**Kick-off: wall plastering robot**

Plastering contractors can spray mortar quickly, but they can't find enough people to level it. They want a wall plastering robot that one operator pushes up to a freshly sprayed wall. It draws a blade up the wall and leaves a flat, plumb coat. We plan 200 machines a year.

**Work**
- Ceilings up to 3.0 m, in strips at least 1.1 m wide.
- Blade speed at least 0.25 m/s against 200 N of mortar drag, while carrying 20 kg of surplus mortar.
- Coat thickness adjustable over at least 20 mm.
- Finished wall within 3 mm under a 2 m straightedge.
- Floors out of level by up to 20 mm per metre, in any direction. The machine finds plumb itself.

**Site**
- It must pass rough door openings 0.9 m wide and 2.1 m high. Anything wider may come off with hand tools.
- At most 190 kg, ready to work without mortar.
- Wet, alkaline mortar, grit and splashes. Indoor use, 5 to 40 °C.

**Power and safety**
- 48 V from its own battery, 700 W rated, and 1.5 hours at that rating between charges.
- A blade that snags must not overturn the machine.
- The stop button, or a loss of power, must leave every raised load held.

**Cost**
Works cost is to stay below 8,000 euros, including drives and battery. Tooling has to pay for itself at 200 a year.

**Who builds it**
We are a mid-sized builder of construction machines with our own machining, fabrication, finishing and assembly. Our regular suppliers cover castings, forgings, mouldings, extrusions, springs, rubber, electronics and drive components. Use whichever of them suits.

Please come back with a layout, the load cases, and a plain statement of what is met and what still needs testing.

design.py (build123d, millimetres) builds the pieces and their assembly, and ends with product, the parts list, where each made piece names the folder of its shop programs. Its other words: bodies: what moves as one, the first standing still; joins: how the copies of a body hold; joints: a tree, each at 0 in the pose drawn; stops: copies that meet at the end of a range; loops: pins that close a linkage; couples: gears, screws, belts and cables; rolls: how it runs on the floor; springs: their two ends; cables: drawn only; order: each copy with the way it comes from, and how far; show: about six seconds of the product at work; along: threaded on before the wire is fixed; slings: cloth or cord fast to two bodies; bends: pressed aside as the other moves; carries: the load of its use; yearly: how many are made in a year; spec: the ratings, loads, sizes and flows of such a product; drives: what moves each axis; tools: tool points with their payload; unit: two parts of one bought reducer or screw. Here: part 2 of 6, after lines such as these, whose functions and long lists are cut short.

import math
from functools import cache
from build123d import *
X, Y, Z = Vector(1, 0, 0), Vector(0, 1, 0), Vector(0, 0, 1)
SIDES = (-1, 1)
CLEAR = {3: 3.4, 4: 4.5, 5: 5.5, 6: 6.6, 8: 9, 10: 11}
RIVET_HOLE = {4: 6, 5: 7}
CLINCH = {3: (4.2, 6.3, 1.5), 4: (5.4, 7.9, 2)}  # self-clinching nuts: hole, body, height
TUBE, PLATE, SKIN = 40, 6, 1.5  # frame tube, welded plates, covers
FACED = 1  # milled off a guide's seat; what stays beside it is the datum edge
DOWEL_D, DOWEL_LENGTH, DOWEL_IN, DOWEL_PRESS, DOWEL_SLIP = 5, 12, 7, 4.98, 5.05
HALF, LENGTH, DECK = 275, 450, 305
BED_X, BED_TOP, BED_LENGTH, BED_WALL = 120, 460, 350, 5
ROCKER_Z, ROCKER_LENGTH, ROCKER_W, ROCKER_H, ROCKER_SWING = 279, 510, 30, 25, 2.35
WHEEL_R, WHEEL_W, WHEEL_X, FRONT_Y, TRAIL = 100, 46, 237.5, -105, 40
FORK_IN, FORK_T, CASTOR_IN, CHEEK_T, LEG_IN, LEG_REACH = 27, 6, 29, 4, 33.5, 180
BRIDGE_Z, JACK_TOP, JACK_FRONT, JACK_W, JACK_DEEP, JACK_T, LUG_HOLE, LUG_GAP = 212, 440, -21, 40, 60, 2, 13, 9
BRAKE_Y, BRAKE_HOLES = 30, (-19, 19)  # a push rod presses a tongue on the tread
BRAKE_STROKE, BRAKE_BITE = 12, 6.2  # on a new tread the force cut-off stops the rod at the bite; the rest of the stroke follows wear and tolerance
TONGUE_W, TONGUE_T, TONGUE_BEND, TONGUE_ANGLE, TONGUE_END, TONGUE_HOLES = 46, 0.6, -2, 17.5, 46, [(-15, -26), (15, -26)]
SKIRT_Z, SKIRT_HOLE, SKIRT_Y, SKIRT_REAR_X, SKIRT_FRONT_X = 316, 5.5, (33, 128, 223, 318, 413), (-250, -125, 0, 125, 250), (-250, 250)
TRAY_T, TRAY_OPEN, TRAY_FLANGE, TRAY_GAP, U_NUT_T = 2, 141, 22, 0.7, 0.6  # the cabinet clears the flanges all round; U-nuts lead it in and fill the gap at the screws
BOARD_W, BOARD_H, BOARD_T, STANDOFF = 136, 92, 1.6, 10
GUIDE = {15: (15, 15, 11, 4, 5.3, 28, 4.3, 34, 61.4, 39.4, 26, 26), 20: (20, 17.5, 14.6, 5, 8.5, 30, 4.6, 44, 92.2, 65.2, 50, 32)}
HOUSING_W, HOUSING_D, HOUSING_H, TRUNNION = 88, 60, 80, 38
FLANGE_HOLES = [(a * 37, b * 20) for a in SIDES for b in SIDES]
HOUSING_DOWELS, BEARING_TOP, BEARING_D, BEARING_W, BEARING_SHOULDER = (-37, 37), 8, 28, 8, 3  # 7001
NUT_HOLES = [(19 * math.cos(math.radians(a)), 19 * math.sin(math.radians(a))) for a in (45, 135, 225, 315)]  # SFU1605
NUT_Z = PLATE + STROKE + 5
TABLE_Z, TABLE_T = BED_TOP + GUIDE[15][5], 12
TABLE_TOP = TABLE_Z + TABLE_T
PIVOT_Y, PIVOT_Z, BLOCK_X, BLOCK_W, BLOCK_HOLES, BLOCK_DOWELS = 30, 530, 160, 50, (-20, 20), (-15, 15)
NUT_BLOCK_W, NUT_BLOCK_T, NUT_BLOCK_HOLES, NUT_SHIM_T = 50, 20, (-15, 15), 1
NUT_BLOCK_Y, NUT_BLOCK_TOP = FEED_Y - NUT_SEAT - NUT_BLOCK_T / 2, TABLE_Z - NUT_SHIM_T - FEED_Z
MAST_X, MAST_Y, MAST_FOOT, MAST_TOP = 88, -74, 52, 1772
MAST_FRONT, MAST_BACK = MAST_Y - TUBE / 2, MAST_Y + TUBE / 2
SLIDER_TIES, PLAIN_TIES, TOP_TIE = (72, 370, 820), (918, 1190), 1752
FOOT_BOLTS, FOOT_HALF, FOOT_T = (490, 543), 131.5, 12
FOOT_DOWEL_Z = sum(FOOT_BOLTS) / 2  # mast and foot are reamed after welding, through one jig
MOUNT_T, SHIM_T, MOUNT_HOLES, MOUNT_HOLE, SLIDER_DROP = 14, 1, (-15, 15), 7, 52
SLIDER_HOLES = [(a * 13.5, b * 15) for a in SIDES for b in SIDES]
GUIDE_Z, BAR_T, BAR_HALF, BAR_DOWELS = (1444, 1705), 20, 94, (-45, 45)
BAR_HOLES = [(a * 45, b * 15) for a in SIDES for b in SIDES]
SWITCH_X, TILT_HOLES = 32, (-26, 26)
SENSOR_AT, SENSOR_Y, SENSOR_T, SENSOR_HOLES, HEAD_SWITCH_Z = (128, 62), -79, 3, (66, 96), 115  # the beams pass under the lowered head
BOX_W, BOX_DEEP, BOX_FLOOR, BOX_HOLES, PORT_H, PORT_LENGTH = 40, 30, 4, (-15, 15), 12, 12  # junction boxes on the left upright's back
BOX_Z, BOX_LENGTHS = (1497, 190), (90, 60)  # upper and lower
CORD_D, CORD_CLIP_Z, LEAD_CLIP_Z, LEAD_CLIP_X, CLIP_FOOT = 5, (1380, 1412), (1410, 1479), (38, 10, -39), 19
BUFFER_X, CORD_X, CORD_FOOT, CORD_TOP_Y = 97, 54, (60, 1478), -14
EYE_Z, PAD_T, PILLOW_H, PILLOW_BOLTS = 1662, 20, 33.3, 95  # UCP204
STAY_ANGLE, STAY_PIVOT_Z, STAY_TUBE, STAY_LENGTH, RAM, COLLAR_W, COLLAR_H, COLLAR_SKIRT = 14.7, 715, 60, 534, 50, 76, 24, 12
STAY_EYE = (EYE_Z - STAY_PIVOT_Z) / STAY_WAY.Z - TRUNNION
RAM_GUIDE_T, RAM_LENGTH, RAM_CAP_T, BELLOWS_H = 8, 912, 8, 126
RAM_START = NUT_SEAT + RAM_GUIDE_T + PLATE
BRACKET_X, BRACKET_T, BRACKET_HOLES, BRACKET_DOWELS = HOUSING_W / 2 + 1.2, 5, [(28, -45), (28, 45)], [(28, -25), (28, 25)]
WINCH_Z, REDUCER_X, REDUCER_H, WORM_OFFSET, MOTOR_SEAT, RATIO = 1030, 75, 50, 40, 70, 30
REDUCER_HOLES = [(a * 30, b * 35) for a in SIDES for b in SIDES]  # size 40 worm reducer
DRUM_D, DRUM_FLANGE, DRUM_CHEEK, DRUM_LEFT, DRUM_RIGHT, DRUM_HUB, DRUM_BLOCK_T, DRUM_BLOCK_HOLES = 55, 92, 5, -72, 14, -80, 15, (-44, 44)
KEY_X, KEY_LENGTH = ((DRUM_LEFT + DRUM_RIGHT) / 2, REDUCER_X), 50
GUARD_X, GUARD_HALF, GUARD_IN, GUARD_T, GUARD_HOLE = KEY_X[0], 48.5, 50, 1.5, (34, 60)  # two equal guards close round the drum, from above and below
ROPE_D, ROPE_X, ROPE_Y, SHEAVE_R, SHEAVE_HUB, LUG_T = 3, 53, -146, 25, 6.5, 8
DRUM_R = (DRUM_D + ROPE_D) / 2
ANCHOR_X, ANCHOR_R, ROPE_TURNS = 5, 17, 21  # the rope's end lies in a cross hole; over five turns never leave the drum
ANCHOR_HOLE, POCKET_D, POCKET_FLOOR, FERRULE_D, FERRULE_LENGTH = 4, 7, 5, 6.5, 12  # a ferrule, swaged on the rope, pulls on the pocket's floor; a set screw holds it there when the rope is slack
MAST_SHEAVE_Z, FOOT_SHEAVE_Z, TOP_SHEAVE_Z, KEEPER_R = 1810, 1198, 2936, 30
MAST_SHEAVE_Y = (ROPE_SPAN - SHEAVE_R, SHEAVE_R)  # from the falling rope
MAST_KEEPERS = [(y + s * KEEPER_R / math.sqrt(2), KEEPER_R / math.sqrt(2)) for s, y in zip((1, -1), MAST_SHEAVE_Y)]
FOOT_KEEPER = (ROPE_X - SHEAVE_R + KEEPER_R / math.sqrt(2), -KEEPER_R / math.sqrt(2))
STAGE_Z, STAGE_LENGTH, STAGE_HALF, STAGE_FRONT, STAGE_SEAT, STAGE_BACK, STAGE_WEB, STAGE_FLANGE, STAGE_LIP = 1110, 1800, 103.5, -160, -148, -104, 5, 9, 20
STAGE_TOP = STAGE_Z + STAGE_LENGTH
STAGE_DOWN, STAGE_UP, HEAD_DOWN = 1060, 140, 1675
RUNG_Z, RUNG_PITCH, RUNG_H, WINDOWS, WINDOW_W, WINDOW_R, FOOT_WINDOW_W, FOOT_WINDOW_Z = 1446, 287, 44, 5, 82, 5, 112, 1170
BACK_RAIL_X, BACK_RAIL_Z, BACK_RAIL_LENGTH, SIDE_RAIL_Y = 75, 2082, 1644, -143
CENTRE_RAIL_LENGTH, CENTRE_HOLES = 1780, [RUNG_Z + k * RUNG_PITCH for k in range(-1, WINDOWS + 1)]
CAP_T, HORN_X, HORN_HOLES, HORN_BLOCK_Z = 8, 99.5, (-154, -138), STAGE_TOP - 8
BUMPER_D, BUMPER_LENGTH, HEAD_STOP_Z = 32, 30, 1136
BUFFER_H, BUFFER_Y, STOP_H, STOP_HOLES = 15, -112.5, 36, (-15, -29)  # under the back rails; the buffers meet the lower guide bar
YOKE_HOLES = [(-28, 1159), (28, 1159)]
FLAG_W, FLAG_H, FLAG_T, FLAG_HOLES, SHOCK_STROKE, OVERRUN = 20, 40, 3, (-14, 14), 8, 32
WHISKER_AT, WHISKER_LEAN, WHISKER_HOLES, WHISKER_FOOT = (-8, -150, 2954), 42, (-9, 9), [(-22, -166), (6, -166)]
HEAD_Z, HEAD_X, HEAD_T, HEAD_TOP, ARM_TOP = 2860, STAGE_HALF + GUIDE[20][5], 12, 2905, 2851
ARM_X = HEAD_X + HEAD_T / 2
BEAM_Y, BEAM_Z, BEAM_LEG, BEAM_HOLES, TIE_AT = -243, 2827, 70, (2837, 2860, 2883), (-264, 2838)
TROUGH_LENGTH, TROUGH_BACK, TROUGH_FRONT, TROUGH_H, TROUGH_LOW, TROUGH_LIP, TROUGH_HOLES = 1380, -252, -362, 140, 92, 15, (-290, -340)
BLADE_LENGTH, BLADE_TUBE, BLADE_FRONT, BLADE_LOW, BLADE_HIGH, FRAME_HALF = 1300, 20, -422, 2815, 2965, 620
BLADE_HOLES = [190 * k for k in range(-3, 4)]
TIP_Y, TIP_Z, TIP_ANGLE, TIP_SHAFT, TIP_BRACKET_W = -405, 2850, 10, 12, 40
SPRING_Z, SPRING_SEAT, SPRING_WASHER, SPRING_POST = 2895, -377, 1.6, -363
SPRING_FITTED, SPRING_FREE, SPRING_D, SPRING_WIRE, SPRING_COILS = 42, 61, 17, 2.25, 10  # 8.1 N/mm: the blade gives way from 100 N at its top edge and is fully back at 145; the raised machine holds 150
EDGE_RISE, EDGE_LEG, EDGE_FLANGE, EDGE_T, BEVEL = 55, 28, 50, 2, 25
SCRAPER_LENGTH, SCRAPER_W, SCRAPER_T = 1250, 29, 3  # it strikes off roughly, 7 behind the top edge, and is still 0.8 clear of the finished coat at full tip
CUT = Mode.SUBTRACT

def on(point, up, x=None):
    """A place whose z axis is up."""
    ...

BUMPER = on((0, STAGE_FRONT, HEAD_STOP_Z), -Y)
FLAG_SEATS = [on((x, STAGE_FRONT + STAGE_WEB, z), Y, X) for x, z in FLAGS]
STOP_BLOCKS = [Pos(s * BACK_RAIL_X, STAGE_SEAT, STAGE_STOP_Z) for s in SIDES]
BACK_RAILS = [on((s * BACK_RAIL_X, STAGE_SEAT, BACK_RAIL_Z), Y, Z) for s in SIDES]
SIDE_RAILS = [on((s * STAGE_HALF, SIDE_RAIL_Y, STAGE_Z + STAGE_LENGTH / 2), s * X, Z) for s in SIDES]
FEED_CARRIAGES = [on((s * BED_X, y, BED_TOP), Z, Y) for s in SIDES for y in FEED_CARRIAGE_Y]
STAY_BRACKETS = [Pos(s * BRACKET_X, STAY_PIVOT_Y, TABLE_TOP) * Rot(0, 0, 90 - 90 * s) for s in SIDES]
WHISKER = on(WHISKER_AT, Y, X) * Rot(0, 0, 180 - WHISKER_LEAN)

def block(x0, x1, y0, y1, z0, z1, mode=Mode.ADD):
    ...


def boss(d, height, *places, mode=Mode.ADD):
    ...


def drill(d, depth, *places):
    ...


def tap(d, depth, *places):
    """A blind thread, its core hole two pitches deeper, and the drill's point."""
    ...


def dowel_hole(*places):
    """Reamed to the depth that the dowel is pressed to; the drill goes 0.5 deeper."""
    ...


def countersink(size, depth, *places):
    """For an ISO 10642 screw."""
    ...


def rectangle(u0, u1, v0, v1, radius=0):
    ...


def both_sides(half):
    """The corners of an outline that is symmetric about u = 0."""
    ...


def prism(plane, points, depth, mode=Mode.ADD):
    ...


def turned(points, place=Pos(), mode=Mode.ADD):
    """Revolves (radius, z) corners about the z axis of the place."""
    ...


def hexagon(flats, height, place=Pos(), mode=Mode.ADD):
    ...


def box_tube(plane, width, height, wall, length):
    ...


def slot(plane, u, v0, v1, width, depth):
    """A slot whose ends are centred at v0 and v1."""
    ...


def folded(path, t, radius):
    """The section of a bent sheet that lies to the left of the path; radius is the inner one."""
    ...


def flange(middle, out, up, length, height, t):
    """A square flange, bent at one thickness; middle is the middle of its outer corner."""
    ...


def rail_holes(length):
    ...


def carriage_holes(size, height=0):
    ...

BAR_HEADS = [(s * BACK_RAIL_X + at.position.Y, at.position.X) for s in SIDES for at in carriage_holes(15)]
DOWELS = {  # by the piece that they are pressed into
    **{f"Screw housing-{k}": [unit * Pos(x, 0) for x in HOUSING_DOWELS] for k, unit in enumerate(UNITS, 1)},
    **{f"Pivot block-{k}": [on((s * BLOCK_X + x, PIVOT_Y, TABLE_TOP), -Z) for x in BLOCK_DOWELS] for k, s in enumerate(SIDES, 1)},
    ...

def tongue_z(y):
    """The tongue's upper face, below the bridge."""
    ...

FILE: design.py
def make_feed_table():
    wing, edge = BLOCK_X + BLOCK_W / 2, BED_X + 17.5
    with BuildPart() as table:
        prism(Plane.XY, both_sides([(wing, 0, 3), (wing, 66, 6), (edge, 66, 6), (edge, 325, 6)]), TABLE_T)
        for s in SIDES:
            prism(Plane.XY, rectangle(s * 62 - 28, s * 62 + 28, 60, 165, 12), TABLE_T, CUT)
        prism(Plane.XY, rectangle(-34, 34, 190, 300, 12), TABLE_T, CUT)
        drill(CLEAR[4], TABLE_T, *[Pos(0, 0, -TABLE_Z) * at * hole for at in FEED_CARRIAGES for hole in carriage_holes(15, TABLE_T)])
        drill(CLEAR[8], TABLE_T, *[Pos(s * BLOCK_X, PIVOT_Y + y, TABLE_T) for s in SIDES for y in BLOCK_HOLES])
        drill(CLEAR[6], TABLE_T, *[Pos(x, NUT_BLOCK_Y, TABLE_T) for x in NUT_BLOCK_HOLES])
        drill(8, TABLE_T, *[Pos(0, 0, -TABLE_Z) * at * Pos(x, y) for at in STAY_BRACKETS for x, y in BRACKET_HOLES])
        dowel_hole(*[Pos(0, 0, -TABLE_Z) * at for at in DOWELS["Feed table-1"]])
        drill(DOWEL_SLIP, TABLE_T, *[Pos(s * BLOCK_X + x, PIVOT_Y, TABLE_T) for s in SIDES for x in BLOCK_DOWELS])
    return table.part


def make_nut_block():
    half = NUT_BLOCK_W / 2
    with BuildPart() as nut_block:
        block(-half, half, -half, NUT_BLOCK_TOP, 0, NUT_BLOCK_T)
        turned([(0, 0), (14.6, 0), (14.1, 0.5), (14.1, NUT_BLOCK_T), (0, NUT_BLOCK_T)], mode=CUT)
        drill(5, NUT_BLOCK_T, *[on((x, y, 0), -Z) for x, y in NUT_HOLES])
        tap(6, 15, *[on((x, NUT_BLOCK_TOP, NUT_BLOCK_T / 2), Y) for x in NUT_BLOCK_HOLES])
    return nut_block.part


def make_nut_shim():
    with BuildPart() as shim:  # chosen from 0.5 to 1.5 thick to bring the nut onto the screw's axis; sideways the block floats until it is tightened
        prism(Plane.XY, rectangle(-NUT_BLOCK_W / 2, NUT_BLOCK_W / 2, -NUT_BLOCK_T / 2, NUT_BLOCK_T / 2, 2), NUT_SHIM_T)
        drill(CLEAR[6], NUT_SHIM_T, *[Pos(x, 0, NUT_SHIM_T) for x in NUT_BLOCK_HOLES])
    return shim.part


def make_pivot_block():
    half = BLOCK_W / 2
    with BuildPart() as pivot:
        block(-half, half, -30, 30, TABLE_TOP - PIVOT_Z, 25)
        turned([(0, half), (13.5, half), (13, half - 0.5), (13, -half), (0, -half)], on((0, 0, 0), -X), CUT)
        tap(8, 15, *[on((0, y, TABLE_TOP - PIVOT_Z), -Z) for y in BLOCK_HOLES])
        dowel_hole(*[on((x, 0, TABLE_TOP - PIVOT_Z), -Z) for x in BLOCK_DOWELS])
    return pivot.part


PIVOT_PIN_PROFILE = [(0, -11.5), (7.5, -11.5), (7.99, -11), (7.99, 0), (9.48, 0), (9.98, 0.5), (9.98, 49), (9, 50), (0, 50)]


def make_pivot_pin():
    with BuildPart() as pin:
        turned(PIVOT_PIN_PROFILE)
        tap(8, 17, on((0, 0, -11.5), -Z))
    return pin.part


def make_stay_bracket():
    high, t = STAY_PIVOT_Z - TABLE_TOP, BRACKET_T
    with BuildPart() as bracket:
        prism(Plane.XZ.offset(-65), folded([(0, high + 24), (0, 0), (46, 0)], t, t), 130)
        prism(Plane.YZ, both_sides([(65, -1), (65, 35), (21, high + 22, 20)]), 50, Mode.INTERSECT)
        drill(14, t, on((t, 0, high), X))  # reamed for the bush
        drill(DOWEL_SLIP, t, *[Pos(x, y, t) for x, y in BRACKET_DOWELS])
        drill(CLEAR[8], t, *[Pos(x, y, t) for x, y in BRACKET_HOLES])
    return bracket.part


def make_stay_flange():
    with BuildPart() as plate:
        prism(Plane.XY, rectangle(-HOUSING_W / 2, HOUSING_W / 2, -35, 35, 4), PLATE)
        drill(24, PLATE, Pos(0, 0, PLATE))
        drill(CLEAR[5], PLATE, *[Pos(x, y, PLATE) for x, y in FLANGE_HOLES])
        drill(DOWEL_SLIP, PLATE, *[Pos(x, 0, PLATE) for x in HOUSING_DOWELS])
    return plate.part


def make_stay_tube():
    with BuildPart() as tube:
        box_tube(Plane.XY, STAY_TUBE, STAY_TUBE, 2, STAY_LENGTH)
        drill(4.2, 2, *[on((0, s * STAY_TUBE / 2, STAY_LENGTH - COLLAR_SKIRT / 2), s * Y) for s in SIDES])  # the tips of the collar's screws peg it here
        drill(12, 2, on((STAY_TUBE / 2, 0, NUT_Z + 5 - PLATE), X))  # to grease the ball nut
    return tube.part


def square(side, radius):
    return rectangle(-side / 2, side / 2, -side / 2, side / 2, radius)


COLLAR_OUTLINE, COLLAR_SOCKET, COLLAR_WAY = square(COLLAR_W, 6), square(STAY_TUBE + 1, 4), square(RAM + 1, 4)  # EN 10219 tube at its largest, with paint


def make_stay_collar():
    with BuildPart() as collar:
        prism(Plane.XY, COLLAR_OUTLINE, COLLAR_H)
        prism(Plane.XY, COLLAR_SOCKET, COLLAR_SKIRT, CUT)
        prism(Plane.XY, COLLAR_WAY, COLLAR_H, CUT)
        drill(4, 8, *[on((0, s * COLLAR_W / 2, COLLAR_SKIRT / 2), s * Y) for s in SIDES])
    return collar.part


def make_ram():
    with BuildPart() as ram:
        box_tube(Plane.XY, RAM, RAM, 2, RAM_LENGTH)
        drill(20.05, RAM, on((RAM / 2, 0, STAY_EYE - RAM_START), X))
    return ram.part


def make_ram_foot():
    with BuildPart() as foot:
        prism(Plane.XY, rectangle(-RAM / 2, RAM / 2, -RAM / 2, RAM / 2, 4), PLATE)
        drill(28.4, PLATE, Pos(0, 0, PLATE))
        drill(5, PLATE, *[on((x, y, 0), -Z) for x, y in NUT_HOLES])
    return foot.part


def make_ram_guide():
    half = STAY_TUBE / 2 - 2.5
    with BuildPart() as guide:  # four steel sleeves in its slots take the screws' load
        prism(Plane.XY, square(2 * half, 5), RAM_GUIDE_T)
        drill(28.4, RAM_GUIDE_T, Pos(0, 0, RAM_GUIDE_T))
        for k in range(4):
            slot(Plane.XY.rotated((0, 0, 45 + 90 * k)), 0, 10, 19, 8.2, RAM_GUIDE_T)
            prism(Plane.XY.rotated((0, 0, 90 * k)), rectangle(-5, 5, half - 1.5, half + 2, 1), RAM_GUIDE_T, CUT)  # for the tube's seam
    return guide.part


def make_ram_cap():
    with BuildPart() as cap:
        prism(Plane.XY, rectangle(1 - RAM / 2, RAM / 2 - 1, 1 - RAM / 2, RAM / 2 - 1, 3), RAM_CAP_T)
        drill(8, RAM_CAP_T, Pos(0, 0, RAM_CAP_T))  # its set screw clamps the eye shaft
    return cap.part


EYE_SHAFT_PROFILE = [(0, -106), (9, -106), (9.99, -105), (9.99, 105), (9, 106), (0, 106)]


def make_eye_shaft():
    with BuildPart() as shaft:
        turned(EYE_SHAFT_PROFILE)
    return shaft.part


# Mast, welded; heights count from its foot


def make_mast_upright():
    with BuildPart() as upright:
        box_tube(Plane.XY, TUBE, TUBE, 3, MAST_TOP - MAST_FOOT)
        drill(15, 3, *[on((0, -TUBE / 2, z - MAST_FOOT), -Y) for z in FOOT_BOLTS])  # the heads pass and bear on the rear wall
        drill(CLEAR[8], 3, *[on((0, TUBE / 2, z - MAST_FOOT), Y) for z in FOOT_BOLTS])
        drill(DOWEL_SLIP, 3, on((0, TUBE / 2, FOOT_DOWEL_Z - MAST_FOOT), Y))
        drill(RIVET_HOLE[5], 3, *[on((0, TUBE / 2, z - MAST_FOOT), Y) for z in SENSOR_HOLES])
        drill(4, 3, *[on((0, TUBE / 2, z + u - MAST_FOOT), Y) for z in BOX_Z for u in BOX_HOLES])  # for the junction boxes; both uprights are alike
    return upright.part


def make_mast_tie():
    with BuildPart() as tie:
        box_tube(Plane.YZ.offset(TUBE / 2 - MAST_X), TUBE, TUBE, 2, 2 * MAST_X - TUBE)
        drill(3.5, 2, on((0, 0, -TUBE / 2), -Z))  # vent
    return tie.part


def make_slider_tie():
    with BuildPart() as tie:
        add(make_mast_tie())
        drill(RIVET_HOLE[5], 2, *[on((x, -TUBE / 2, 0), -Y) for x in MOUNT_HOLES])
    return tie.part


def make_winch_plate():
    with BuildPart() as plate:
        prism(Plane.XZ, rectangle(-102, 116, PLAIN_TIES[0] + 8 - WINCH_Z, PLAIN_TIES[1] - 8 - WINCH_Z, 4), -PLATE)
        drill(6, PLATE, *[on((REDUCER_X + x, PLATE, z), Y) for x, z in REDUCER_HOLES], *[on((DRUM_HUB - DRUM_BLOCK_T / 2, PLATE, z), Y) for z in DRUM_BLOCK_HOLES])
        drill(5, PLATE, *[on((GUARD_X + a * GUARD_HOLE[0], PLATE, b * GUARD_HOLE[1]), Y) for a in SIDES for b in SIDES])
    return plate.part


def make_upper_guide_plate():
    with BuildPart() as plate:  # both guide plates are faced and reamed in one set-up, after welding
        prism(Plane.XZ, rectangle(-100, 100, -35, 35, 3), PLATE)
        drill(11, PLATE, *[on((x, 0, z), Y) for x, z in BAR_HEADS])  # clear the carriages' screws
        drill(CLEAR[6], PLATE, *[on((x, 0, z), Y) for x, z in BAR_HOLES])
        drill(DOWEL_SLIP, PLATE, *[on((x, 0, 0), Y) for x in BAR_DOWELS])
    return plate.part


def make_lower_guide_plate():
    with BuildPart() as plate:
        prism(Plane.XZ, rectangle(-100, 100, -52, 52, 3), PLATE)
        drill(11, PLATE, *[on((x, 0, z), Y) for x, z in BAR_HEADS])  # clear the carriages' screws
        drill(CLEAR[6], PLATE, *[on((x, 0, z), Y) for x, z in BAR_HOLES])
        drill(DOWEL_SLIP, PLATE, *[on((x, 0, 0), Y) for x in BAR_DOWELS])
        drill(4, PLATE, *[on((x, 0, 0), Y) for x in TILT_HOLES])
    return plate.part


def make_switch_ear():
    root = MAST_X + 12 - SWITCH_X
    with BuildPart() as ear:  # on an upright's front, it holds a limit switch
        prism(Plane.XZ, [(-13, -13, 8), (root, -13, 3), (root, 13, 3), (-13, 13, 8)], PLATE)
        drill(12, PLATE, on((0, 0, 0), Y))  # M12 x 1
    return ear.part


def make_pillow_pad():
    with BuildPart() as pad:
        block(-65, 65, -15, 15, -PAD_T, 0)
        drill(10, PAD_T, *[Pos(s * PILLOW_BOLTS / 2, 0) for s in SIDES])
    return pad.part


def make_mast_cap():
    with BuildPart() as cap:
        prism(Plane.XY, rectangle(-113, 113, -24, 24, 3), PLATE)
        drill(10, PLATE, *[Pos(s * BUFFER_X, 0, PLATE) for s in SIDES])  # M10 x 1
    return cap.part


def make_mast_lug():
    rear, front = MAST_SHEAVE_Y
    foot, middle = MAST_TOP + PLATE - MAST_SHEAVE_Z, MAST_Y - ROPE_Y
    with BuildPart() as lug:
        prism(Plane.YZ, [(middle + 22, foot), (rear + 13, -10), (rear + 28, 14), (rear + 28, 28, 6), (front - 28, 28, 6), (front - 28, 14), (front - 13, -13, 10), (middle - 18, foot)], LUG_T)
        drill(8, LUG_T, *[on((0, y, 0), -X) for y in MAST_SHEAVE_Y])
        drill(4, LUG_T, *[on((0, y, z), -X) for y, z in MAST_KEEPERS])  # screws that keep a slack rope in its grooves
    return lug.part


def make_cord_arm():
    x, y = CORD_X - MAST_X, CORD_FOOT[0] - MAST_BACK
    with BuildPart() as arm:
        prism(Plane.XY, [(-14, 0), (14, 0), (49, y + 13, 11), (x - 13, y + 13, 11), (x - 13, y - 13, 11), (15, y - 13, 6)], PLATE)
        drill(12, PLATE, Pos(x, y, PLATE))  # M12 x 1.5 gland
    return arm.part


def make_foot_plate():
    end, low = FOOT_HALF - FOOT_T, FOOT_BOLTS[0] - 12 - PIVOT_Z
    with BuildPart() as plate:
        prism(Plane.XZ, both_sides([(end, 25), (end, -25), (MAST_X + 16, low, 6), (MAST_X - 16, low, 6), (MAST_X - 30, -25, 6)]), -FOOT_T)
        drill(8, FOOT_T, *[on((s * MAST_X, 0, z - PIVOT_Z), -Y) for s in SIDES for z in FOOT_BOLTS])
        dowel_hole(*[Pos(0, -MAST_BACK, -PIVOT_Z) * at for at in DOWELS["Foot plate-1"]])
    return plate.part


def make_foot_arm():
    with BuildPart() as arm:
        prism(Plane.YZ.offset(-FOOT_T / 2), [(MAST_BACK - PIVOT_Y, -25), (22, -21, 19), (22, 21, 19), (MAST_BACK - PIVOT_Y, 25)], FOOT_T)
        drill(16, FOOT_T, on((FOOT_T / 2, 0, 0), X))  # reamed for the pin
    return arm.part


def make_slider_mount():
    with BuildPart() as mount:
        block(-25, 25, -95, 15, 0, MOUNT_T)
        drill(MOUNT_HOLE, MOUNT_T, *[Pos(x, 0, MOUNT_T) for x in MOUNT_HOLES])  # it floats 1 each way, and is tightened on the lowered stage's rail
        drill(5, MOUNT_T, *[Pos(x, y - SLIDER_DROP, MOUNT_T) for x, y in SLIDER_HOLES])
    return mount.part


def make_slider_shim():
    with BuildPart() as shim:  # chosen from 0.2 to 2 thick to bring each slider into line
        prism(Plane.XY, rectangle(-25, 25, -15, 15, 2), SHIM_T)
        drill(MOUNT_HOLE, SHIM_T, *[Pos(x, 0, SHIM_T) for x in MOUNT_HOLES])
    return shim.part


def make_guide_bar():
    with BuildPart() as bar:
        block(-BAR_HALF, BAR_HALF, -BAR_T, 0, -30, 30)
        drill(CLEAR[4], BAR_T, *[on((x, 0, z), Y) for x, z in BAR_HEADS])
        drill(6, BAR_T, *[on((x, 0, z), Y) for x, z in BAR_HOLES])
        dowel_hole(*[on((x, 0, 0), Y) for x in BAR_DOWELS])
    return bar.part


def sensor_plate(s, notch, *tabs):
    """A joggled strip on the back of the upright at side s; it brings a tab forward for each (x, z) of a sensor. notch: where the cut above the lower tab begins, and its top."""
    low, high, t = SENSOR_AT[1] - 12, max(SENSOR_HOLES[1], tabs[-1][1]) + 12, SENSOR_T
    side, front, reach = TUBE / 2 + 1, SENSOR_Y - t - MAST_BACK, tabs[-1][0] + 13 - MAST_X
    with BuildPart() as bracket:
        prism(Plane.XY.offset(low), folded([(s * u, v) for u, v in ((-8, 0), (side, 0), (side, front), (reach, front))][::s], t, t), high - low)
        block(s * notch[0], s * reach, front, t, low + 36, notch[1], CUT)
        drill(CLEAR[5], t, *[on((0, t, z), Y) for z in SENSOR_HOLES])
        drill(12, t, *[on((s * (x - MAST_X), front + t, z), Y) for x, z in tabs])  # M12 x 1
    return bracket.part


def make_sensor_bracket():
    return sensor_plate(1, (14, HEAD_SWITCH_Z), SENSOR_AT)


def make_switch_bracket():
    return sensor_plate(-1, (32, HEAD_SWITCH_Z - 12), SENSOR_AT, (ARM_X, HEAD_SWITCH_Z))


# Winch; z of the turned pieces is the product's x

DRUM_PROFILE = [
    (10.5, DRUM_HUB), (13.5, DRUM_HUB), (13.5, DRUM_LEFT), (DRUM_FLANGE / 2 - 1, DRUM_LEFT), (DRUM_FLANGE / 2, DRUM_LEFT + 1), (DRUM_FLANGE / 2, DRUM_LEFT + DRUM_CHEEK), (DRUM_D / 2, DRUM_LEFT + DRUM_CHEEK),
    (DRUM_D / 2, DRUM_RIGHT - DRUM_CHEEK), (DRUM_FLANGE / 2, DRUM_RIGHT - DRUM_CHEEK), (DRUM_FLANGE / 2, DRUM_RIGHT - 1), (DRUM_FLANGE / 2 - 1, DRUM_RIGHT), (10.5, DRUM_RIGHT), (10, DRUM_RIGHT - 0.5), (10, DRUM_HUB + 0.5),
]
SHAFT_ENDS = (DRUM_HUB - 11.5, REDUCER_X + 38.5)
DRUM_SHAFT_PROFILE = [
    (0, SHAFT_ENDS[0]), (9.5, SHAFT_ENDS[0]), (10, SHAFT_ENDS[0] + 0.5), (10, DRUM_RIGHT), (13, DRUM_RIGHT), (13, REDUCER_X - 39), (8.99, REDUCER_X - 39), (8.99, SHAFT_ENDS[1] - 0.5), (8.5, SHAFT_ENDS[1]), (0, SHAFT_ENDS[1]),
]
KEY_FLOORS, DRUM_KEYWAY = (6.5, 5.5), 12.8  # DIN 6885 keys 6 x 6


def make_drum():
    with BuildPart() as drum:
        turned(DRUM_PROFILE)
        block(0, DRUM_KEYWAY, -3, 3, DRUM_HUB, DRUM_RIGHT, CUT)
        turned([(0, -DRUM_D), (ANCHOR_HOLE / 2, -DRUM_D), (ANCHOR_HOLE / 2, -0.3 * (POCKET_D - ANCHOR_HOLE)), (POCKET_D / 2, 0), (POCKET_D / 2, DRUM_D), (0, DRUM_D)], on((-ANCHOR_R, POCKET_FLOOR, ANCHOR_X), -Y), CUT)
        drill(5, DRUM_D / 2 - ANCHOR_R, on((-DRUM_D / 2, 0, ANCHOR_X), -X))  # M5, tapped right through into the pocket
    return drum.part


def make_drum_shaft():
    with BuildPart() as shaft:
        turned(DRUM_SHAFT_PROFILE)
        for z, floor in zip(KEY_X, KEY_FLOORS):
            slot(Plane.YZ.offset(floor), 0, z - KEY_LENGTH / 2 + 3, z + KEY_LENGTH / 2 - 3, 6, 5)
        tap(8, 17, on((0, 0, SHAFT_ENDS[0]), -Z), Pos(0, 0, SHAFT_ENDS[1]))
    return shaft.part


DRUM_BLOCK_OUTLINE = both_sides([(55, -REDUCER_H), (55, 10.5 - REDUCER_H), (32, 10.5 - REDUCER_H, 6), (32, 32, 30)])


def make_drum_block():
    with BuildPart() as bearing_block:
        prism(Plane.XY, DRUM_BLOCK_OUTLINE, -DRUM_BLOCK_T)
        turned([(0, 0), (21.5, 0), (21, -0.5), (21, -12.5), (19, -12.5), (19, -DRUM_BLOCK_T), (0, -DRUM_BLOCK_T)], mode=CUT)  # 6004, floating
        drill(CLEAR[6], 10.5, *[on((x, -REDUCER_H, -DRUM_BLOCK_T / 2), -Y) for x in DRUM_BLOCK_HOLES])
    return bearing_block.part


def make_winch_guard():
    top, t = GUARD_IN, GUARD_T
    with BuildPart() as guard:  # the rope runs through the upper one's slot; the lower one's lets grit out
        prism(Plane.YZ.offset(2 * t - GUARD_HALF), folded([(-REDUCER_H, top + 18), (-REDUCER_H, top), (top, top), (top, 0.5)], t, t), 2 * (GUARD_HALF - 2 * t))
        for s in SIDES:
            flange((s * GUARD_HALF, 0, top + t), s * X, -Z, 94, top + t - 0.5, t)
        drill(32, 2 * GUARD_HALF, on((GUARD_HALF, 0, 0), X))  # round hub and shaft
        prism(Plane.XY.offset(top), rectangle(-34.5, 34.5, -DRUM_R - 4, 4 - DRUM_R, 3), t, CUT)
        drill(CLEAR[5], t, *[on((s * GUARD_HOLE[0], t - REDUCER_H, GUARD_HOLE[1]), Y) for s in SIDES])
    return guard.part


# Stage; heights count from its foot

STAGE_OUT, STAGE_IN, STAGE_FIN, STAGE_LAND = STAGE_HALF + FACED, STAGE_HALF - STAGE_FLANGE, STAGE_HALF - 7, STAGE_SEAT + FACED
STAGE_SECTION = both_sides([  # its centre of area lies close to the steel rails', so that warmth hardly bows it
    (STAGE_FIN, STAGE_FRONT), (STAGE_FIN, STAGE_FRONT - STAGE_LIP), (STAGE_OUT, STAGE_FRONT - STAGE_LIP), (STAGE_OUT, STAGE_BACK), (STAGE_FIN, STAGE_BACK), (STAGE_FIN, -128), (STAGE_IN, -130), (STAGE_IN, STAGE_LAND),
    (BACK_RAIL_X - 10, STAGE_LAND), (ROPE_X + 8, STAGE_FRONT + 3), (ROPE_X - 6, STAGE_FRONT + 3), (ROPE_X - 8, STAGE_FRONT + STAGE_WEB),  # a lane for the rope
    (18, STAGE_FRONT + STAGE_WEB), (14, STAGE_LAND),
])
BACK_SEAT_HALF, SIDE_SEAT = BACK_RAIL_X + GUIDE[15][0] / 2, (SIDE_RAIL_Y - GUIDE[20][0] / 2, SIDE_RAIL_Y + GUIDE[20][0] / 2 + 1)
HORN_BLOCKS = [Pos(s * (STAGE_OUT + STAGE_FIN) / 2, STAGE_BACK, HORN_BLOCK_Z) for s in SIDES]
STAGE_WINDOWS = [
    (FOOT_WINDOW_W, FOOT_WINDOW_Z - STAGE_Z, RUNG_Z - RUNG_H / 2 - STAGE_Z),
    *[(WINDOW_W, RUNG_Z + k * RUNG_PITCH + RUNG_H / 2 - STAGE_Z, RUNG_Z + (k + 1) * RUNG_PITCH - RUNG_H / 2 - STAGE_Z) for k in range(WINDOWS)],
]

def make_stage_channel():
    down = Pos(0, 0, -STAGE_Z)
    with BuildPart() as channel:
        prism(Plane.XY, STAGE_SECTION, STAGE_LENGTH)
        block(-BACK_SEAT_HALF, BACK_SEAT_HALF, STAGE_SEAT, STAGE_LAND, 0, STAGE_LENGTH, CUT)  # the five rails' seats are milled
        for s in SIDES:
            block(s * STAGE_HALF, s * STAGE_OUT, *SIDE_SEAT, 0, STAGE_LENGTH, CUT)
        for width, low, high in STAGE_WINDOWS:
            prism(Plane.XZ.offset(-STAGE_BACK), rectangle(-width / 2, width / 2, low, high, WINDOW_R), STAGE_BACK - STAGE_FRONT, CUT)
        drill(5, STAGE_FLANGE, *[down * at * Pos(z, 0) for at in SIDE_RAILS for z in rail_holes(STAGE_LENGTH)])
        tap(4, 7.5, *[down * at * Pos(z, 0) for at in BACK_RAILS for z in rail_holes(BACK_RAIL_LENGTH)], *[down * on((0, STAGE_SEAT, z), Y) for z in CENTRE_HOLES])
        tap(5, 8, *[down * at * on((0, 0, z), Y) for at in STOP_BLOCKS for z in STOP_HOLES])
        drill(10, STAGE_SEAT - STAGE_FRONT, down * BUMPER)
        drill(3, STAGE_WEB, *[down * at * Pos(0, v) for at in FLAG_SEATS for v in FLAG_HOLES])
        drill(CLEAR[6], STAGE_WEB, *[down * on((x, STAGE_FRONT, z), -Y) for x, z in YOKE_HOLES])
        tap(5, 12, *[Pos(s * HORN_X, y, STAGE_LENGTH) for s in SIDES for y in HORN_HOLES])
        tap(4, 10, *[down * at * on((0, 0, 0), Y) for at in HORN_BLOCKS])
    return channel.part


def make_switch_flag():
    with BuildPart() as flag:  # passes 2 before the switch's face
        prism(Plane.XY, rectangle(-FLAG_W / 2, FLAG_W / 2, -FLAG_H / 2, FLAG_H / 2, 2), FLAG_T)
        countersink(3, FLAG_T, *[Pos(0, v, FLAG_T) for v in FLAG_HOLES])
    return flag.part


def make_stage_cap():
    reach = HEAD_X + HEAD_T + 3
    notch = [(ROPE_X - 7, -190), (ROPE_X - 7, ROPE_Y + 6, 2), (ROPE_X + SHEAVE_HUB, ROPE_Y + 6, 2), (ROPE_X + SHEAVE_HUB, -190)]
    tongue = [(CORD_X + 11, STAGE_BACK, 6), (CORD_X + 11, CORD_TOP_Y + 11, 10), (CORD_X - 11, CORD_TOP_Y + 11, 10), (CORD_X - 11, STAGE_BACK, 6)]  # keeps the lowered cord behind the eye shaft
    with BuildPart() as cap:
        prism(Plane.XY, [(-reach, STAGE_BACK, 5), (-reach, -190, 5), *notch, (reach, -190, 5), (reach, STAGE_BACK, 5), *tongue], CAP_T)
        drill(CLEAR[5], CAP_T, *[Pos(s * HORN_X, y, CAP_T) for s in SIDES for y in HORN_HOLES])
        drill(4, CAP_T, *[Pos(x, y, CAP_T) for x, y in WHISKER_FOOT])
        drill(12, CAP_T, Pos(CORD_X, CORD_TOP_Y, CAP_T))  # M12 x 1.5 gland
    return cap.part


def make_stage_lug():
    high = TOP_SHEAVE_Z - STAGE_TOP - CAP_T
    with BuildPart() as lug:
        prism(Plane.YZ, both_sides([(14, 0), (14, high + KEEPER_R + 8, 12)]), LUG_T)
        drill(8, LUG_T, on((0, 0, high), -X))
        drill(4, LUG_T, on((0, 0, high + KEEPER_R), -X))  # the rope's keeper
    return lug.part


def make_stage_horn():
    with BuildPart() as horn:
        block(-10, 10, -162, MAST_Y + 12, 0, 12)
        drill(CLEAR[5], 12, *[Pos(0, y, 12) for y in HORN_HOLES])
    return horn.part


def make_horn_block():
    with BuildPart() as prop:  # under the horn, on the flange's rear edge
        block(-10, 10, 0, 12, -12, STAGE_TOP + CAP_T - HORN_BLOCK_Z)
        drill(CLEAR[4], 12, on((0, 12, 0), Y))
    return prop.part


STOP_REACH = BUFFER_Y + 7.5 - STAGE_SEAT


def make_stop_block():
    with BuildPart() as stop_block:
        block(-7.5, 7.5, 0, STOP_REACH, -STOP_H, 0)
        drill(CLEAR[5], STOP_REACH, *[on((0, STOP_REACH, z), Y) for z in STOP_HOLES])
        tap(4, 8, Pos(0, BUFFER_Y - STAGE_SEAT))
    return stop_block.part


def make_stop_pad():
    with BuildPart() as pad:  # the head picks the stage up on it
        prism(Plane.XY, rectangle(-6, 6, -22, 22, 2), STAGE_TOP - HEAD_TOP)
    return pad.part


def make_sheave_yoke():
    x, low, (u, v) = ROPE_X - SHEAVE_R, YOKE_HOLES[0][1] - FOOT_SHEAVE_Z, FOOT_KEEPER
    with BuildPart() as yoke:
        prism(Plane.XZ, both_sides([(18, low + 1, 4), (18, low - 11, 3), (x + 11, low - 11, 4), (u + 8, v - 3, 6), (u + 5, v + 7, 4), (x + 11, v + 12, 4), (x + 11, 11, 10), (x - 11, 11, 10), (x - 11, -12, 5)]), LUG_T)
        drill(8, LUG_T, *[on((s * x, 0, 0), Y) for s in SIDES])
        drill(4, LUG_T, *[on((s * u, 0, v), Y) for s in SIDES])  # the rope's keepers
        countersink(6, LUG_T, *[on((hole, -LUG_T, z - FOOT_SHEAVE_Z), -Y) for hole, z in YOKE_HOLES])
    return yoke.part


def make_whisker_bracket():
    seat = Pos(0, 0, -STAGE_TOP - CAP_T) * WHISKER
    with BuildPart() as bracket:
        prism(Plane.YZ.offset(WHISKER_AT[0] - 22), folded([(-174, 0), (WHISKER_AT[1], 0), (WHISKER_AT[1], 52)], 2, 2), 44)
        drill(CLEAR[4], 2, *[Pos(x, y, 2) for x, y in WHISKER_FOOT])
        drill(CLINCH[4][0], 2, *[seat * Pos(u, 0) for u in WHISKER_HOLES])
    return bracket.part


# Head and blade


def make_head_cheek():
    tip = math.radians(TIP_ANGLE)
    nose = TIP_Y + (BLADE_FRONT + 3 - TIP_Y) / math.cos(tip) + 75 * math.tan(tip)  # meets the bracket's web at full tip
    seat = SPRING_SEAT + SPRING_WASHER
    corners = [
        (-118, 2825, 4), (-118, HEAD_TOP, 4), (-248, HEAD_TOP, 4), (-248, ARM_TOP, 2), (SPRING_POST, ARM_TOP, 2), (SPRING_POST, TIP_Z + 75, 6), (nose, TIP_Z + 75), (nose, TIP_Z + 65), (seat, TIP_Z + 60, 4),
        (seat, TIP_Z + 13, 8), (TIP_Y - 13, TIP_Z + 13, 12), (TIP_Y - 13, TIP_Z - 13, 12), (-397, TIP_Z - 13), (-385, 2825),
    ]
    half = HEAD_T / 2
    with BuildPart() as cheek:
        prism(Plane.YZ.offset(-half), [(p[0], p[1] - HEAD_Z, *p[2:]) for p in corners], HEAD_T)
        drill(CLEAR[5], HEAD_T, *[on((half, SIDE_RAIL_Y + at.position.Y, at.position.X), X) for at in carriage_holes(20)])
        drill(CLEAR[6], HEAD_T, *[on((half, y, z - HEAD_Z), X) for y, z in [TIE_AT, *[(BEAM_Y + HEAD_T / 2, z) for z in BEAM_HOLES]]])
        turned([(0, 0), (8.5, 0), (8, -0.5), (8, -HEAD_T), (0, -HEAD_T)], on((half, TIP_Y, TIP_Z - HEAD_Z), X), CUT)  # reamed for the bush
        tap(5, 12, *[Pos(0, y, ARM_TOP - HEAD_Z) for y in TROUGH_HOLES])
        drill(6, SPRING_POST - seat, on((0, seat, SPRING_Z - HEAD_Z), -Y))
    return cheek.part


BEAM_NOTCH = (STAGE_IN, STAGE_FRONT - STAGE_LIP - 3 - BEAM_Y, 10)  # clears the stage's lips: where its floor begins, and its radius


def make_head_beam():
    x, y, radius = BEAM_NOTCH
    with BuildPart() as beam:  # milled to the width over the carriages
        prism(Plane.YZ.offset(-HEAD_X), [(0, 0), (BEAM_LEG, 0), (BEAM_LEG, HEAD_T), (HEAD_T, HEAD_T), (HEAD_T, BEAM_LEG), (0, BEAM_LEG)], 2 * HEAD_X)
        for s in SIDES:
            prism(Plane.XY, [(s * (x - radius), y, radius), (s * (HEAD_X + 1), y), (s * (HEAD_X + 1), BEAM_LEG + 1), (s * (x - radius), BEAM_LEG + 1)], HEAD_T, CUT)
        tap(6, 15, *[on((s * HEAD_X, HEAD_T / 2, z - BEAM_Z), s * X) for s in SIDES for z in BEAM_HOLES])
        drill(CLEAR[8], HEAD_T, on((ROPE_X, ROPE_Y - 2 * SHEAVE_R - BEAM_Y, 0), -Z))
    return beam.part


def make_arm_tie():
    with BuildPart() as tie:
        Box(2 * HEAD_X, 20, 20)
        tap(6, 15, *[on((s * HEAD_X, 0, 0), s * X) for s in SIDES])
    return tie.part


def make_trough():
    path = [(TROUGH_FRONT - TROUGH_LIP, TROUGH_LOW + TROUGH_LIP), (TROUGH_FRONT, TROUGH_LOW), (TROUGH_FRONT, 0), (TROUGH_BACK, 0), (TROUGH_BACK, TROUGH_H)]
    with BuildPart() as trough:
        prism(Plane.YZ.offset(-TROUGH_LENGTH / 2), folded(path, 1.2, 1.2), TROUGH_LENGTH)
        drill(CLEAR[5], 1.2, *[Pos(s * ARM_X, y, 1.2) for s in SIDES for y in TROUGH_HOLES])
    return trough.part


BLADE_BUSH_PROFILE = [(6.05, -16.5), (7.5, -16.5), (8.025, -15.5), (8.025, HEAD_T / 2), (9.5, HEAD_T / 2), (9.5, 16.5), (6.05, 16.5)]  # pressed in up to its collar
TIP_CLIP_X = ARM_X + TIP_BRACKET_W / 2 + 0.2
TIP_SHAFT_PROFILE = [(0, -TIP_CLIP_X - 5), (5.5, -TIP_CLIP_X - 5), (6, -TIP_CLIP_X - 4.5), (6, TIP_CLIP_X + 4.5), (5.5, TIP_CLIP_X + 5), (0, TIP_CLIP_X + 5)]


def make_blade_bush():
    with BuildPart() as bush:
        turned(BLADE_BUSH_PROFILE)
    return bush.part


def make_blade_shaft():
    with BuildPart() as shaft:
        turned(TIP_SHAFT_PROFILE)
        for s in SIDES:
            turned(rectangle(4.5, 7, s * TIP_CLIP_X, s * (TIP_CLIP_X + 1.15)), mode=CUT)  # DIN 6799 9
    return shaft.part


def make_blade_spring():
    with BuildPart() as spring:
        turned(rectangle(SPRING_D / 2 - SPRING_WIRE, SPRING_D / 2, 0, SPRING_FITTED))
    return spring.part


def make_blade_rail():
    half = FRAME_HALF - BLADE_TUBE
    with BuildPart() as rail:
        box_tube(Plane.YZ.offset(-half), BLADE_TUBE, BLADE_TUBE, 2, 2 * half)
        drill(RIVET_HOLE[4], 2, *[Pos(x, 0, BLADE_TUBE / 2) for x in BLADE_HOLES])
    return rail.part


def make_blade_post():
    with BuildPart() as post:
        box_tube(Plane.XY, BLADE_TUBE, BLADE_TUBE, 2, BLADE_HIGH - BLADE_LOW)
    return post.part


def make_blade_bracket():
    half, foot = TIP_BRACKET_W / 2, BLADE_LOW + BLADE_TUBE
    with BuildPart() as bracket:
        prism(Plane.XY, folded([(-half, 27), (-half, 0), (half, 0), (half, 27)], 3, 3), BLADE_HIGH - BLADE_TUBE - foot)
        drill(TIP_SHAFT + 0.1, TIP_BRACKET_W, on((half, TIP_Y - BLADE_FRONT, TIP_Z - foot), X))
        slot(Plane.XZ, 0, SPRING_Z - foot - 3.5, SPRING_Z - foot, 9, -3)
    return bracket.part


def make_bracket_tie():
    half = ARM_X - TIP_BRACKET_W / 2
    with BuildPart() as tie:
        box_tube(Plane.YZ.offset(-half), BLADE_TUBE, BLADE_TUBE, 2, 2 * half)
    return tie.part


def make_top_blade():
    """Its working leg lies along -y from the bend; the flange behind is screwed to the frame, and carries the surplus mortar over the trough's lip."""
    rise = math.radians(EDGE_RISE)
    along = Vector(0, math.cos(rise), math.sin(rise))
    with BuildPart() as blade:
        prism(Plane.YZ.offset(-BLADE_LENGTH / 2), folded([(-EDGE_LEG, 0), (0, 0), (EDGE_FLANGE * along.Y, EDGE_FLANGE * along.Z)], EDGE_T, 3), BLADE_LENGTH)
        prism(Plane.YZ.offset(-BLADE_LENGTH / 2), [(-EDGE_LEG, 0.4), (-EDGE_LEG + (EDGE_T - 0.4) / math.tan(math.radians(BEVEL)), EDGE_T), (-EDGE_LEG, EDGE_T)], BLADE_LENGTH, CUT)
        drill(CLEAR[4], EDGE_T, *[on(X * x + along * BLADE_TUBE / 2, along.cross(X)) for x in BLADE_HOLES])
    return blade.part


def make_scraper():
    with BuildPart() as scraper:
        prism(Plane.YZ.offset(-SCRAPER_LENGTH / 2), [(0, 0), (SCRAPER_W, 0), (SCRAPER_W, SCRAPER_T), ((SCRAPER_T - 0.5) / math.tan(math.radians(BEVEL)), SCRAPER_T), (0, 0.5)], SCRAPER_LENGTH)
        drill(CLEAR[4], SCRAPER_T, *[Pos(x, SCRAPER_W - BLADE_TUBE / 2, SCRAPER_T) for x in BLADE_HOLES])
    return scraper.part


def make_red_strip():
    inner, high = FRAME_HALF - BLADE_TUBE, BLADE_HIGH - BLADE_LOW
    with BuildPart() as strip:
        prism(Plane.XZ, rectangle(-inner - 12, inner + 12, 10, high - 4, 2), 2)
        prism(Plane.XZ, rectangle(4 - inner, inner - 4, BLADE_TUBE, high - BLADE_TUBE, 2), 2, CUT)
    return strip.part


# Standard parts

HEADS = {
    "ISO4762": {4: (7, 4), 5: (8.5, 5), 6: (10, 6), 8: (13, 8)},
    "ISO7380": {3: (5.7, 1.65), 4: (7.6, 2.2), 5: (9.5, 2.75), 6: (10.5, 3.3), 8: (14, 4.4)},
    "ISO4017": {8: (13, 5.3), 10: (16, 6.4)},
}


@cache
def make_screw(standard, d, length):
    r = d / 2
    shank = [(0, -length), (r - 0.4, -length), (r, 0.4 - length)]
    with BuildPart() as screw:
        if standard == "ISO4026":
            turned([*shank, (r, 0), (0, 0)])
            top = 0
        elif standard == "ISO10642":
            turned([*shank, (r, -0.62 * d), (1.12 * d, 0), (0, 0)])
            top = 0
        else:
            head, top = HEADS[standard][d]
            crown = {"ISO4762": [(head / 2, 0), (head / 2, 0.9 * top), (0.45 * head, top)], "ISO7380": [(head / 2, 0), (head / 2, 0.15 * top), (0.42 * head, 0.6 * top), (0.25 * head, top)], "ISO4017": [(r, top)]}[standard]
            turned([*shank, (r, 0), *crown, (0, top)])
        if standard == "ISO4017":
            hexagon(head, top)
        else:
            hexagon((0.8 if standard == "ISO4762" else 0.5) * d, -0.35 * d, Pos(0, 0, top), CUT)
    return screw.part


@cache
def make_ring(bore, outside, height, start=0):
    with BuildPart() as ring:
        turned(rectangle(bore / 2, outside / 2, start, start + height))
    return ring.part


@cache
def make_nut(d, flats, height, insert=0):
    with BuildPart() as nut:
        hexagon(flats, height)
        if insert:
            boss(0.94 * flats, height + insert, Pos())
        boss(d, height + insert, Pos(), mode=CUT)
    return nut.part


@cache
def make_flanged_bush(bore, outside, length, collar, thick):
    with BuildPart() as bush:
        turned([(bore / 2, thick), (collar / 2, thick), (collar / 2, 0), (outside / 2, 0), (outside / 2, thick - length), (bore / 2, thick - length)])
    return bush.part


@cache
def make_shoulder_screw(d, length, thread, long):
    with BuildPart() as screw:  # ISO 7379
        turned([(0, -long), (thread / 2, -long), (thread / 2, 0), (d / 2, 0), (d / 2, length), (0.75 * d + 0.5, length), (0.75 * d + 0.5, length + 0.7 * d), (0, length + 0.7 * d)])
        hexagon(d / 2, -0.4 * d, Pos(0, 0, length + 0.7 * d), CUT)
    return screw.part


@cache
def make_e_clip(groove, outside, thick):
    with BuildPart() as clip:
        turned(rectangle(groove / 2, outside / 2, 0, thick))
        prism(Plane.XY, [(0, -0.4 * groove), (outside, -0.6 * groove), (outside, 0.6 * groove), (0, 0.4 * groove)], thick, CUT)
    return clip.part


def make_clevis_pin():
    grip = 2 * (LUG_GAP + PLATE) + 0.2
    with BuildPart() as pin:
        turned([(0, 2), (5, 2), (5, 0), (3, 0), (3, -grip), (2.5, -grip), (2.5, -grip - 0.75), (3, -grip - 0.75), (3, -grip - 3), (0, -grip - 3)])
    return pin.part


def make_hinge_pin():
    with BuildPart() as pin:  # ISO 8746
        turned([(0, -3), (2, -2.7), (4.5, -0.6), (4.5, 0), (2.5, 0), (2.5, 11.5), (2, 12), (0, 12)])
    return pin.part


def make_dowel():
    r = DOWEL_D / 2
    with BuildPart() as dowel:
        turned([(0, 0), (r - 0.5, 0), (r, 0.5), (r, DOWEL_LENGTH - 0.5), (r - 0.5, DOWEL_LENGTH), (0, DOWEL_LENGTH)])
    return dowel.part


def make_key():
    with BuildPart() as key:
        with BuildSketch(Plane.YZ):
            SlotOverall(KEY_LENGTH, 6, rotation=90)
        extrude(amount=6)
    return key.part


def make_shaft_collar():
    with BuildPart() as collar:
        turned(rectangle(10, 16, 0, 14))
        drill(6, 7, on((16, 0, 7), X))
    return collar.part


@cache
def make_rivet_nut(d, wall):
    r, end = RIVET_HOLE[d] / 2, -wall - 6
    with BuildPart() as nut:  # as set
        turned([(d / 2 + 0.25, 0), (r, 0), (r, -wall), (r + 1, -wall), (r + 1, -wall - 1), (r, -wall - 1.4), (r, end), (d / 2, end), (d / 2, -wall - 0.5), (d / 2 + 0.25, -wall - 0.5)])
    return nut.part


def make_u_nut():
    top, t = DECK + TRAY_FLANGE - SKIRT_Z, U_NUT_T
    with BuildPart() as nut:
        prism(Plane.XZ.offset(-6), [(-5, t), (-5, 0), (top, 0), (top, -TRAY_T), (-5, -TRAY_T), (-5, -TRAY_T - t), (top + t + 0.5, -TRAY_T - t, 1.5), (top + t + 0.5, t, 1.5)], 12)
        boss(6, 4, on((0, 0, -TRAY_T - t), -Z))
        drill(6, t, Pos(0, 0, t))
        drill(4, 4 + t, Pos(0, 0, -TRAY_T))
    return nut.part


@cache
def make_clinch_nut(d):
    hole, body, height = CLINCH[d]
    with BuildPart() as nut:
        turned([(d / 2, -0.9), (hole / 2, -0.9), (hole / 2, 0), (body / 2, 0), (body / 2, height), (d / 2, height)])
    return nut.part


def make_grommet(hole, wall, bore):
    r = hole / 2 - 0.05
    with BuildPart() as grommet:
        turned([(bore / 2, -2), (r - 0.4, -2), (r + 0.45, 0), (r, 0), (r, wall), (r + 1.5, wall), (r + 1.5, wall + 1.5), (bore / 2, wall + 1.5)])
    return grommet.part


def make_cable_clip(bore, height):
    """A bonded foot with its tie; the cable runs along x."""
    eye = on((-2.5, 0, height), X)
    with BuildPart() as clip:
        prism(Plane.XY, square(CLIP_FOOT, 1.5), 1.5)
        block(-2.5, 2.5, -2, 2, 0, height)
        boss(bore + 3, 5, eye)
        boss(bore, 5, eye, mode=CUT)
    return clip.part


def make_gland():
    with BuildPart() as gland:  # M12 x 1.5
        turned([(0, -6), (6, -6), (6, 0), (6.5, 0), (6.5, 7), (7.4, 7), (7.4, 20, 4), (0, 20)])
        hexagon(15, 4)
        hexagon(15, 7, Pos(0, 0, 7))
        drill(4.1, 26, Pos(0, 0, 20))
    return gland.part


def make_bumper():
    with BuildPart() as bumper:
        turned([(6, 0), (BUMPER_D / 2, 0), (BUMPER_D / 2, BUMPER_LENGTH, 3), (6, BUMPER_LENGTH)])
    return bumper.part


def make_stage_buffer():
    with BuildPart() as buffer:
        turned([(0, -6), (2, -6), (2, 0), (7.5, 0), (7.5, BUFFER_H, 2), (0, BUFFER_H)])
    return buffer.part


def make_shock_absorber():
    tip = STAGE_TOP + CAP_T - STAGE_DOWN - MAST_TOP - PLATE
    with BuildPart() as absorber:
        turned([(0, -20), (5, -20), (5, 0), (5, tip - 17), (1.6, tip - 17), (1.6, tip - 9), (4.5, tip - 9), (4.5, tip), (0, tip)])
        hexagon(13, 4)
    return absorber.part


def make_rope_terminal():
    with BuildPart() as terminal:
        turned([(0, -HEAD_T - 14), (4, -HEAD_T - 14), (4, 0), (3.8, 8), (3.8, 48), (0, 48)])
        hexagon(13, 8)
    return terminal.part


def make_standoff():
    with BuildPart() as standoff:
        hexagon(5.5, STANDOFF)
        drill(3, 7, Pos(0, 0, STANDOFF))
        boss(3, 6, Pos(0, 0, -6))
    return standoff.part


# Wheels and castors; a wheel's z is its axle


def make_tyre():
    with BuildPart() as tyre:
        turned([(84, 1 - WHEEL_W / 2), (WHEEL_R, 1 - WHEEL_W / 2, 13), (WHEEL_R, WHEEL_W / 2 - 1, 13), (84, WHEEL_W / 2 - 1)])
        turned([(84, -WHEEL_W / 2), (88, -WHEEL_W / 2, 0.8), (88, WHEEL_W / 2, 0.8), (84, WHEEL_W / 2)])  # a bead on each wall
    return tyre.part


def make_wheel_core():
    with BuildPart() as core:
        turned([(84, -22), (84, 22), (79, 22), (76, 4), (28, 2.5), (28, 16), (12.6, 16), (12.6, -16), (28, -16), (28, -2.5), (76, -4), (79, -22)])
        for k in range(8):
            prism(Plane(Rot(0, 0, 45 * k) * Rot(90, 0, 0)).offset(-3), [(26, -14), (79, -17), (79, 17), (26, 14)], 6)
    return core.part


def make_wheel_sleeve():
    with BuildPart() as sleeve:  # with the bearings' inner rings
        turned([(8.05, -FORK_IN), (16, -FORK_IN), (16, -16.3), (12.5, -16.3), (12.5, 16.3), (16, 16.3), (16, FORK_IN), (8.05, FORK_IN)])
    return sleeve.part


def make_brake_actuator():
    with BuildPart() as actuator:
        prism(Plane.XY, rectangle(-25, 25, -8, 8, 3), 4)
        prism(Plane.XY, square(22, 5), 82 + BRAKE_STROKE)
        boss(16, 9, on((0, 11, 14), Y))  # its knob winds the rod back by hand
        turned([(0, 0), (5.05, 0), (5.05, 22), (7.2, 22), (7.2, 26 + BRAKE_STROKE), (0, 26 + BRAKE_STROKE)], mode=CUT)
        drill(CLEAR[4], 4, *[Pos(x, 0, 4) for x in BRAKE_HOLES])
    return actuator.part


def make_brake_rod():
    tip = tongue_z(BRAKE_Y) - PLATE + 5 / math.cos(math.radians(TONGUE_ANGLE)) - 5.3  # it bends the tongue 0.3 at rest
    with BuildPart() as rod:
        turned([(0, tip), (5, tip, 4.9), (5, 22 + BRAKE_STROKE), (7, 22 + BRAKE_STROKE), (7, 26 + BRAKE_STROKE), (0, 26 + BRAKE_STROKE)])
    return rod.part


def make_castor_stem():
    top = ROCKER_Z - ROCKER_H / 2
    with BuildPart() as stem:
        turned([(0, 229), (15, 229), (15, 235.8), (10, 235.8), (10, 242.2), (29, 242.2), (29, 249, 3), (15, 249), (15, top), (8, top), (8, top + 22), (0, top + 22)])
    return stem.part


def make_castor_fork():
    axle = on((0, -TRAIL, WHEEL_R), X)
    with BuildPart() as fork:
        prism(Plane.XY.offset(236), rectangle(-34, 34, -40, 30, 4), 6)
        for s in SIDES:
            prism(Plane.YZ.offset(s * CASTOR_IN), [(26, 236), (-36, 236), (-TRAIL - 23, WHEEL_R - 21, 18), (16 - TRAIL, WHEEL_R - 21, 18)], s * 5)
            hexagon(19, s * 7, axle * Pos(0, 0, s * 34))
        turned([(0, -CASTOR_IN), (16, -CASTOR_IN), (16, -16.3), (12.5, -16.3), (12.5, 16.3), (16, 16.3), (16, CASTOR_IN), (0, CASTOR_IN)], axle)
        drill(20.2, 6, Pos(0, 0, 242))
    return fork.part


def make_leg_actuator():
    with BuildPart() as actuator:  # hangs by its rear eye, motor behind the tube
        prism(Plane.YZ.offset(-8.7), [(-9, -20), (9, -20), (9, 9, 8.9), (-9, 9, 8.9)], 17.4)
        prism(Plane.XY.offset(-19), rectangle(-17.5, 17.5, -17.5, 51.5, 15), -28)
        boss(28, 126, Pos(0, 0, -172))
        boss(32, 64, Pos(0, 34, -110))
        boss(17.3, 124, Pos(0, 0, -172), mode=CUT)
        drill(6.2, 18, on((9, 0, 0), X))
    return actuator.part
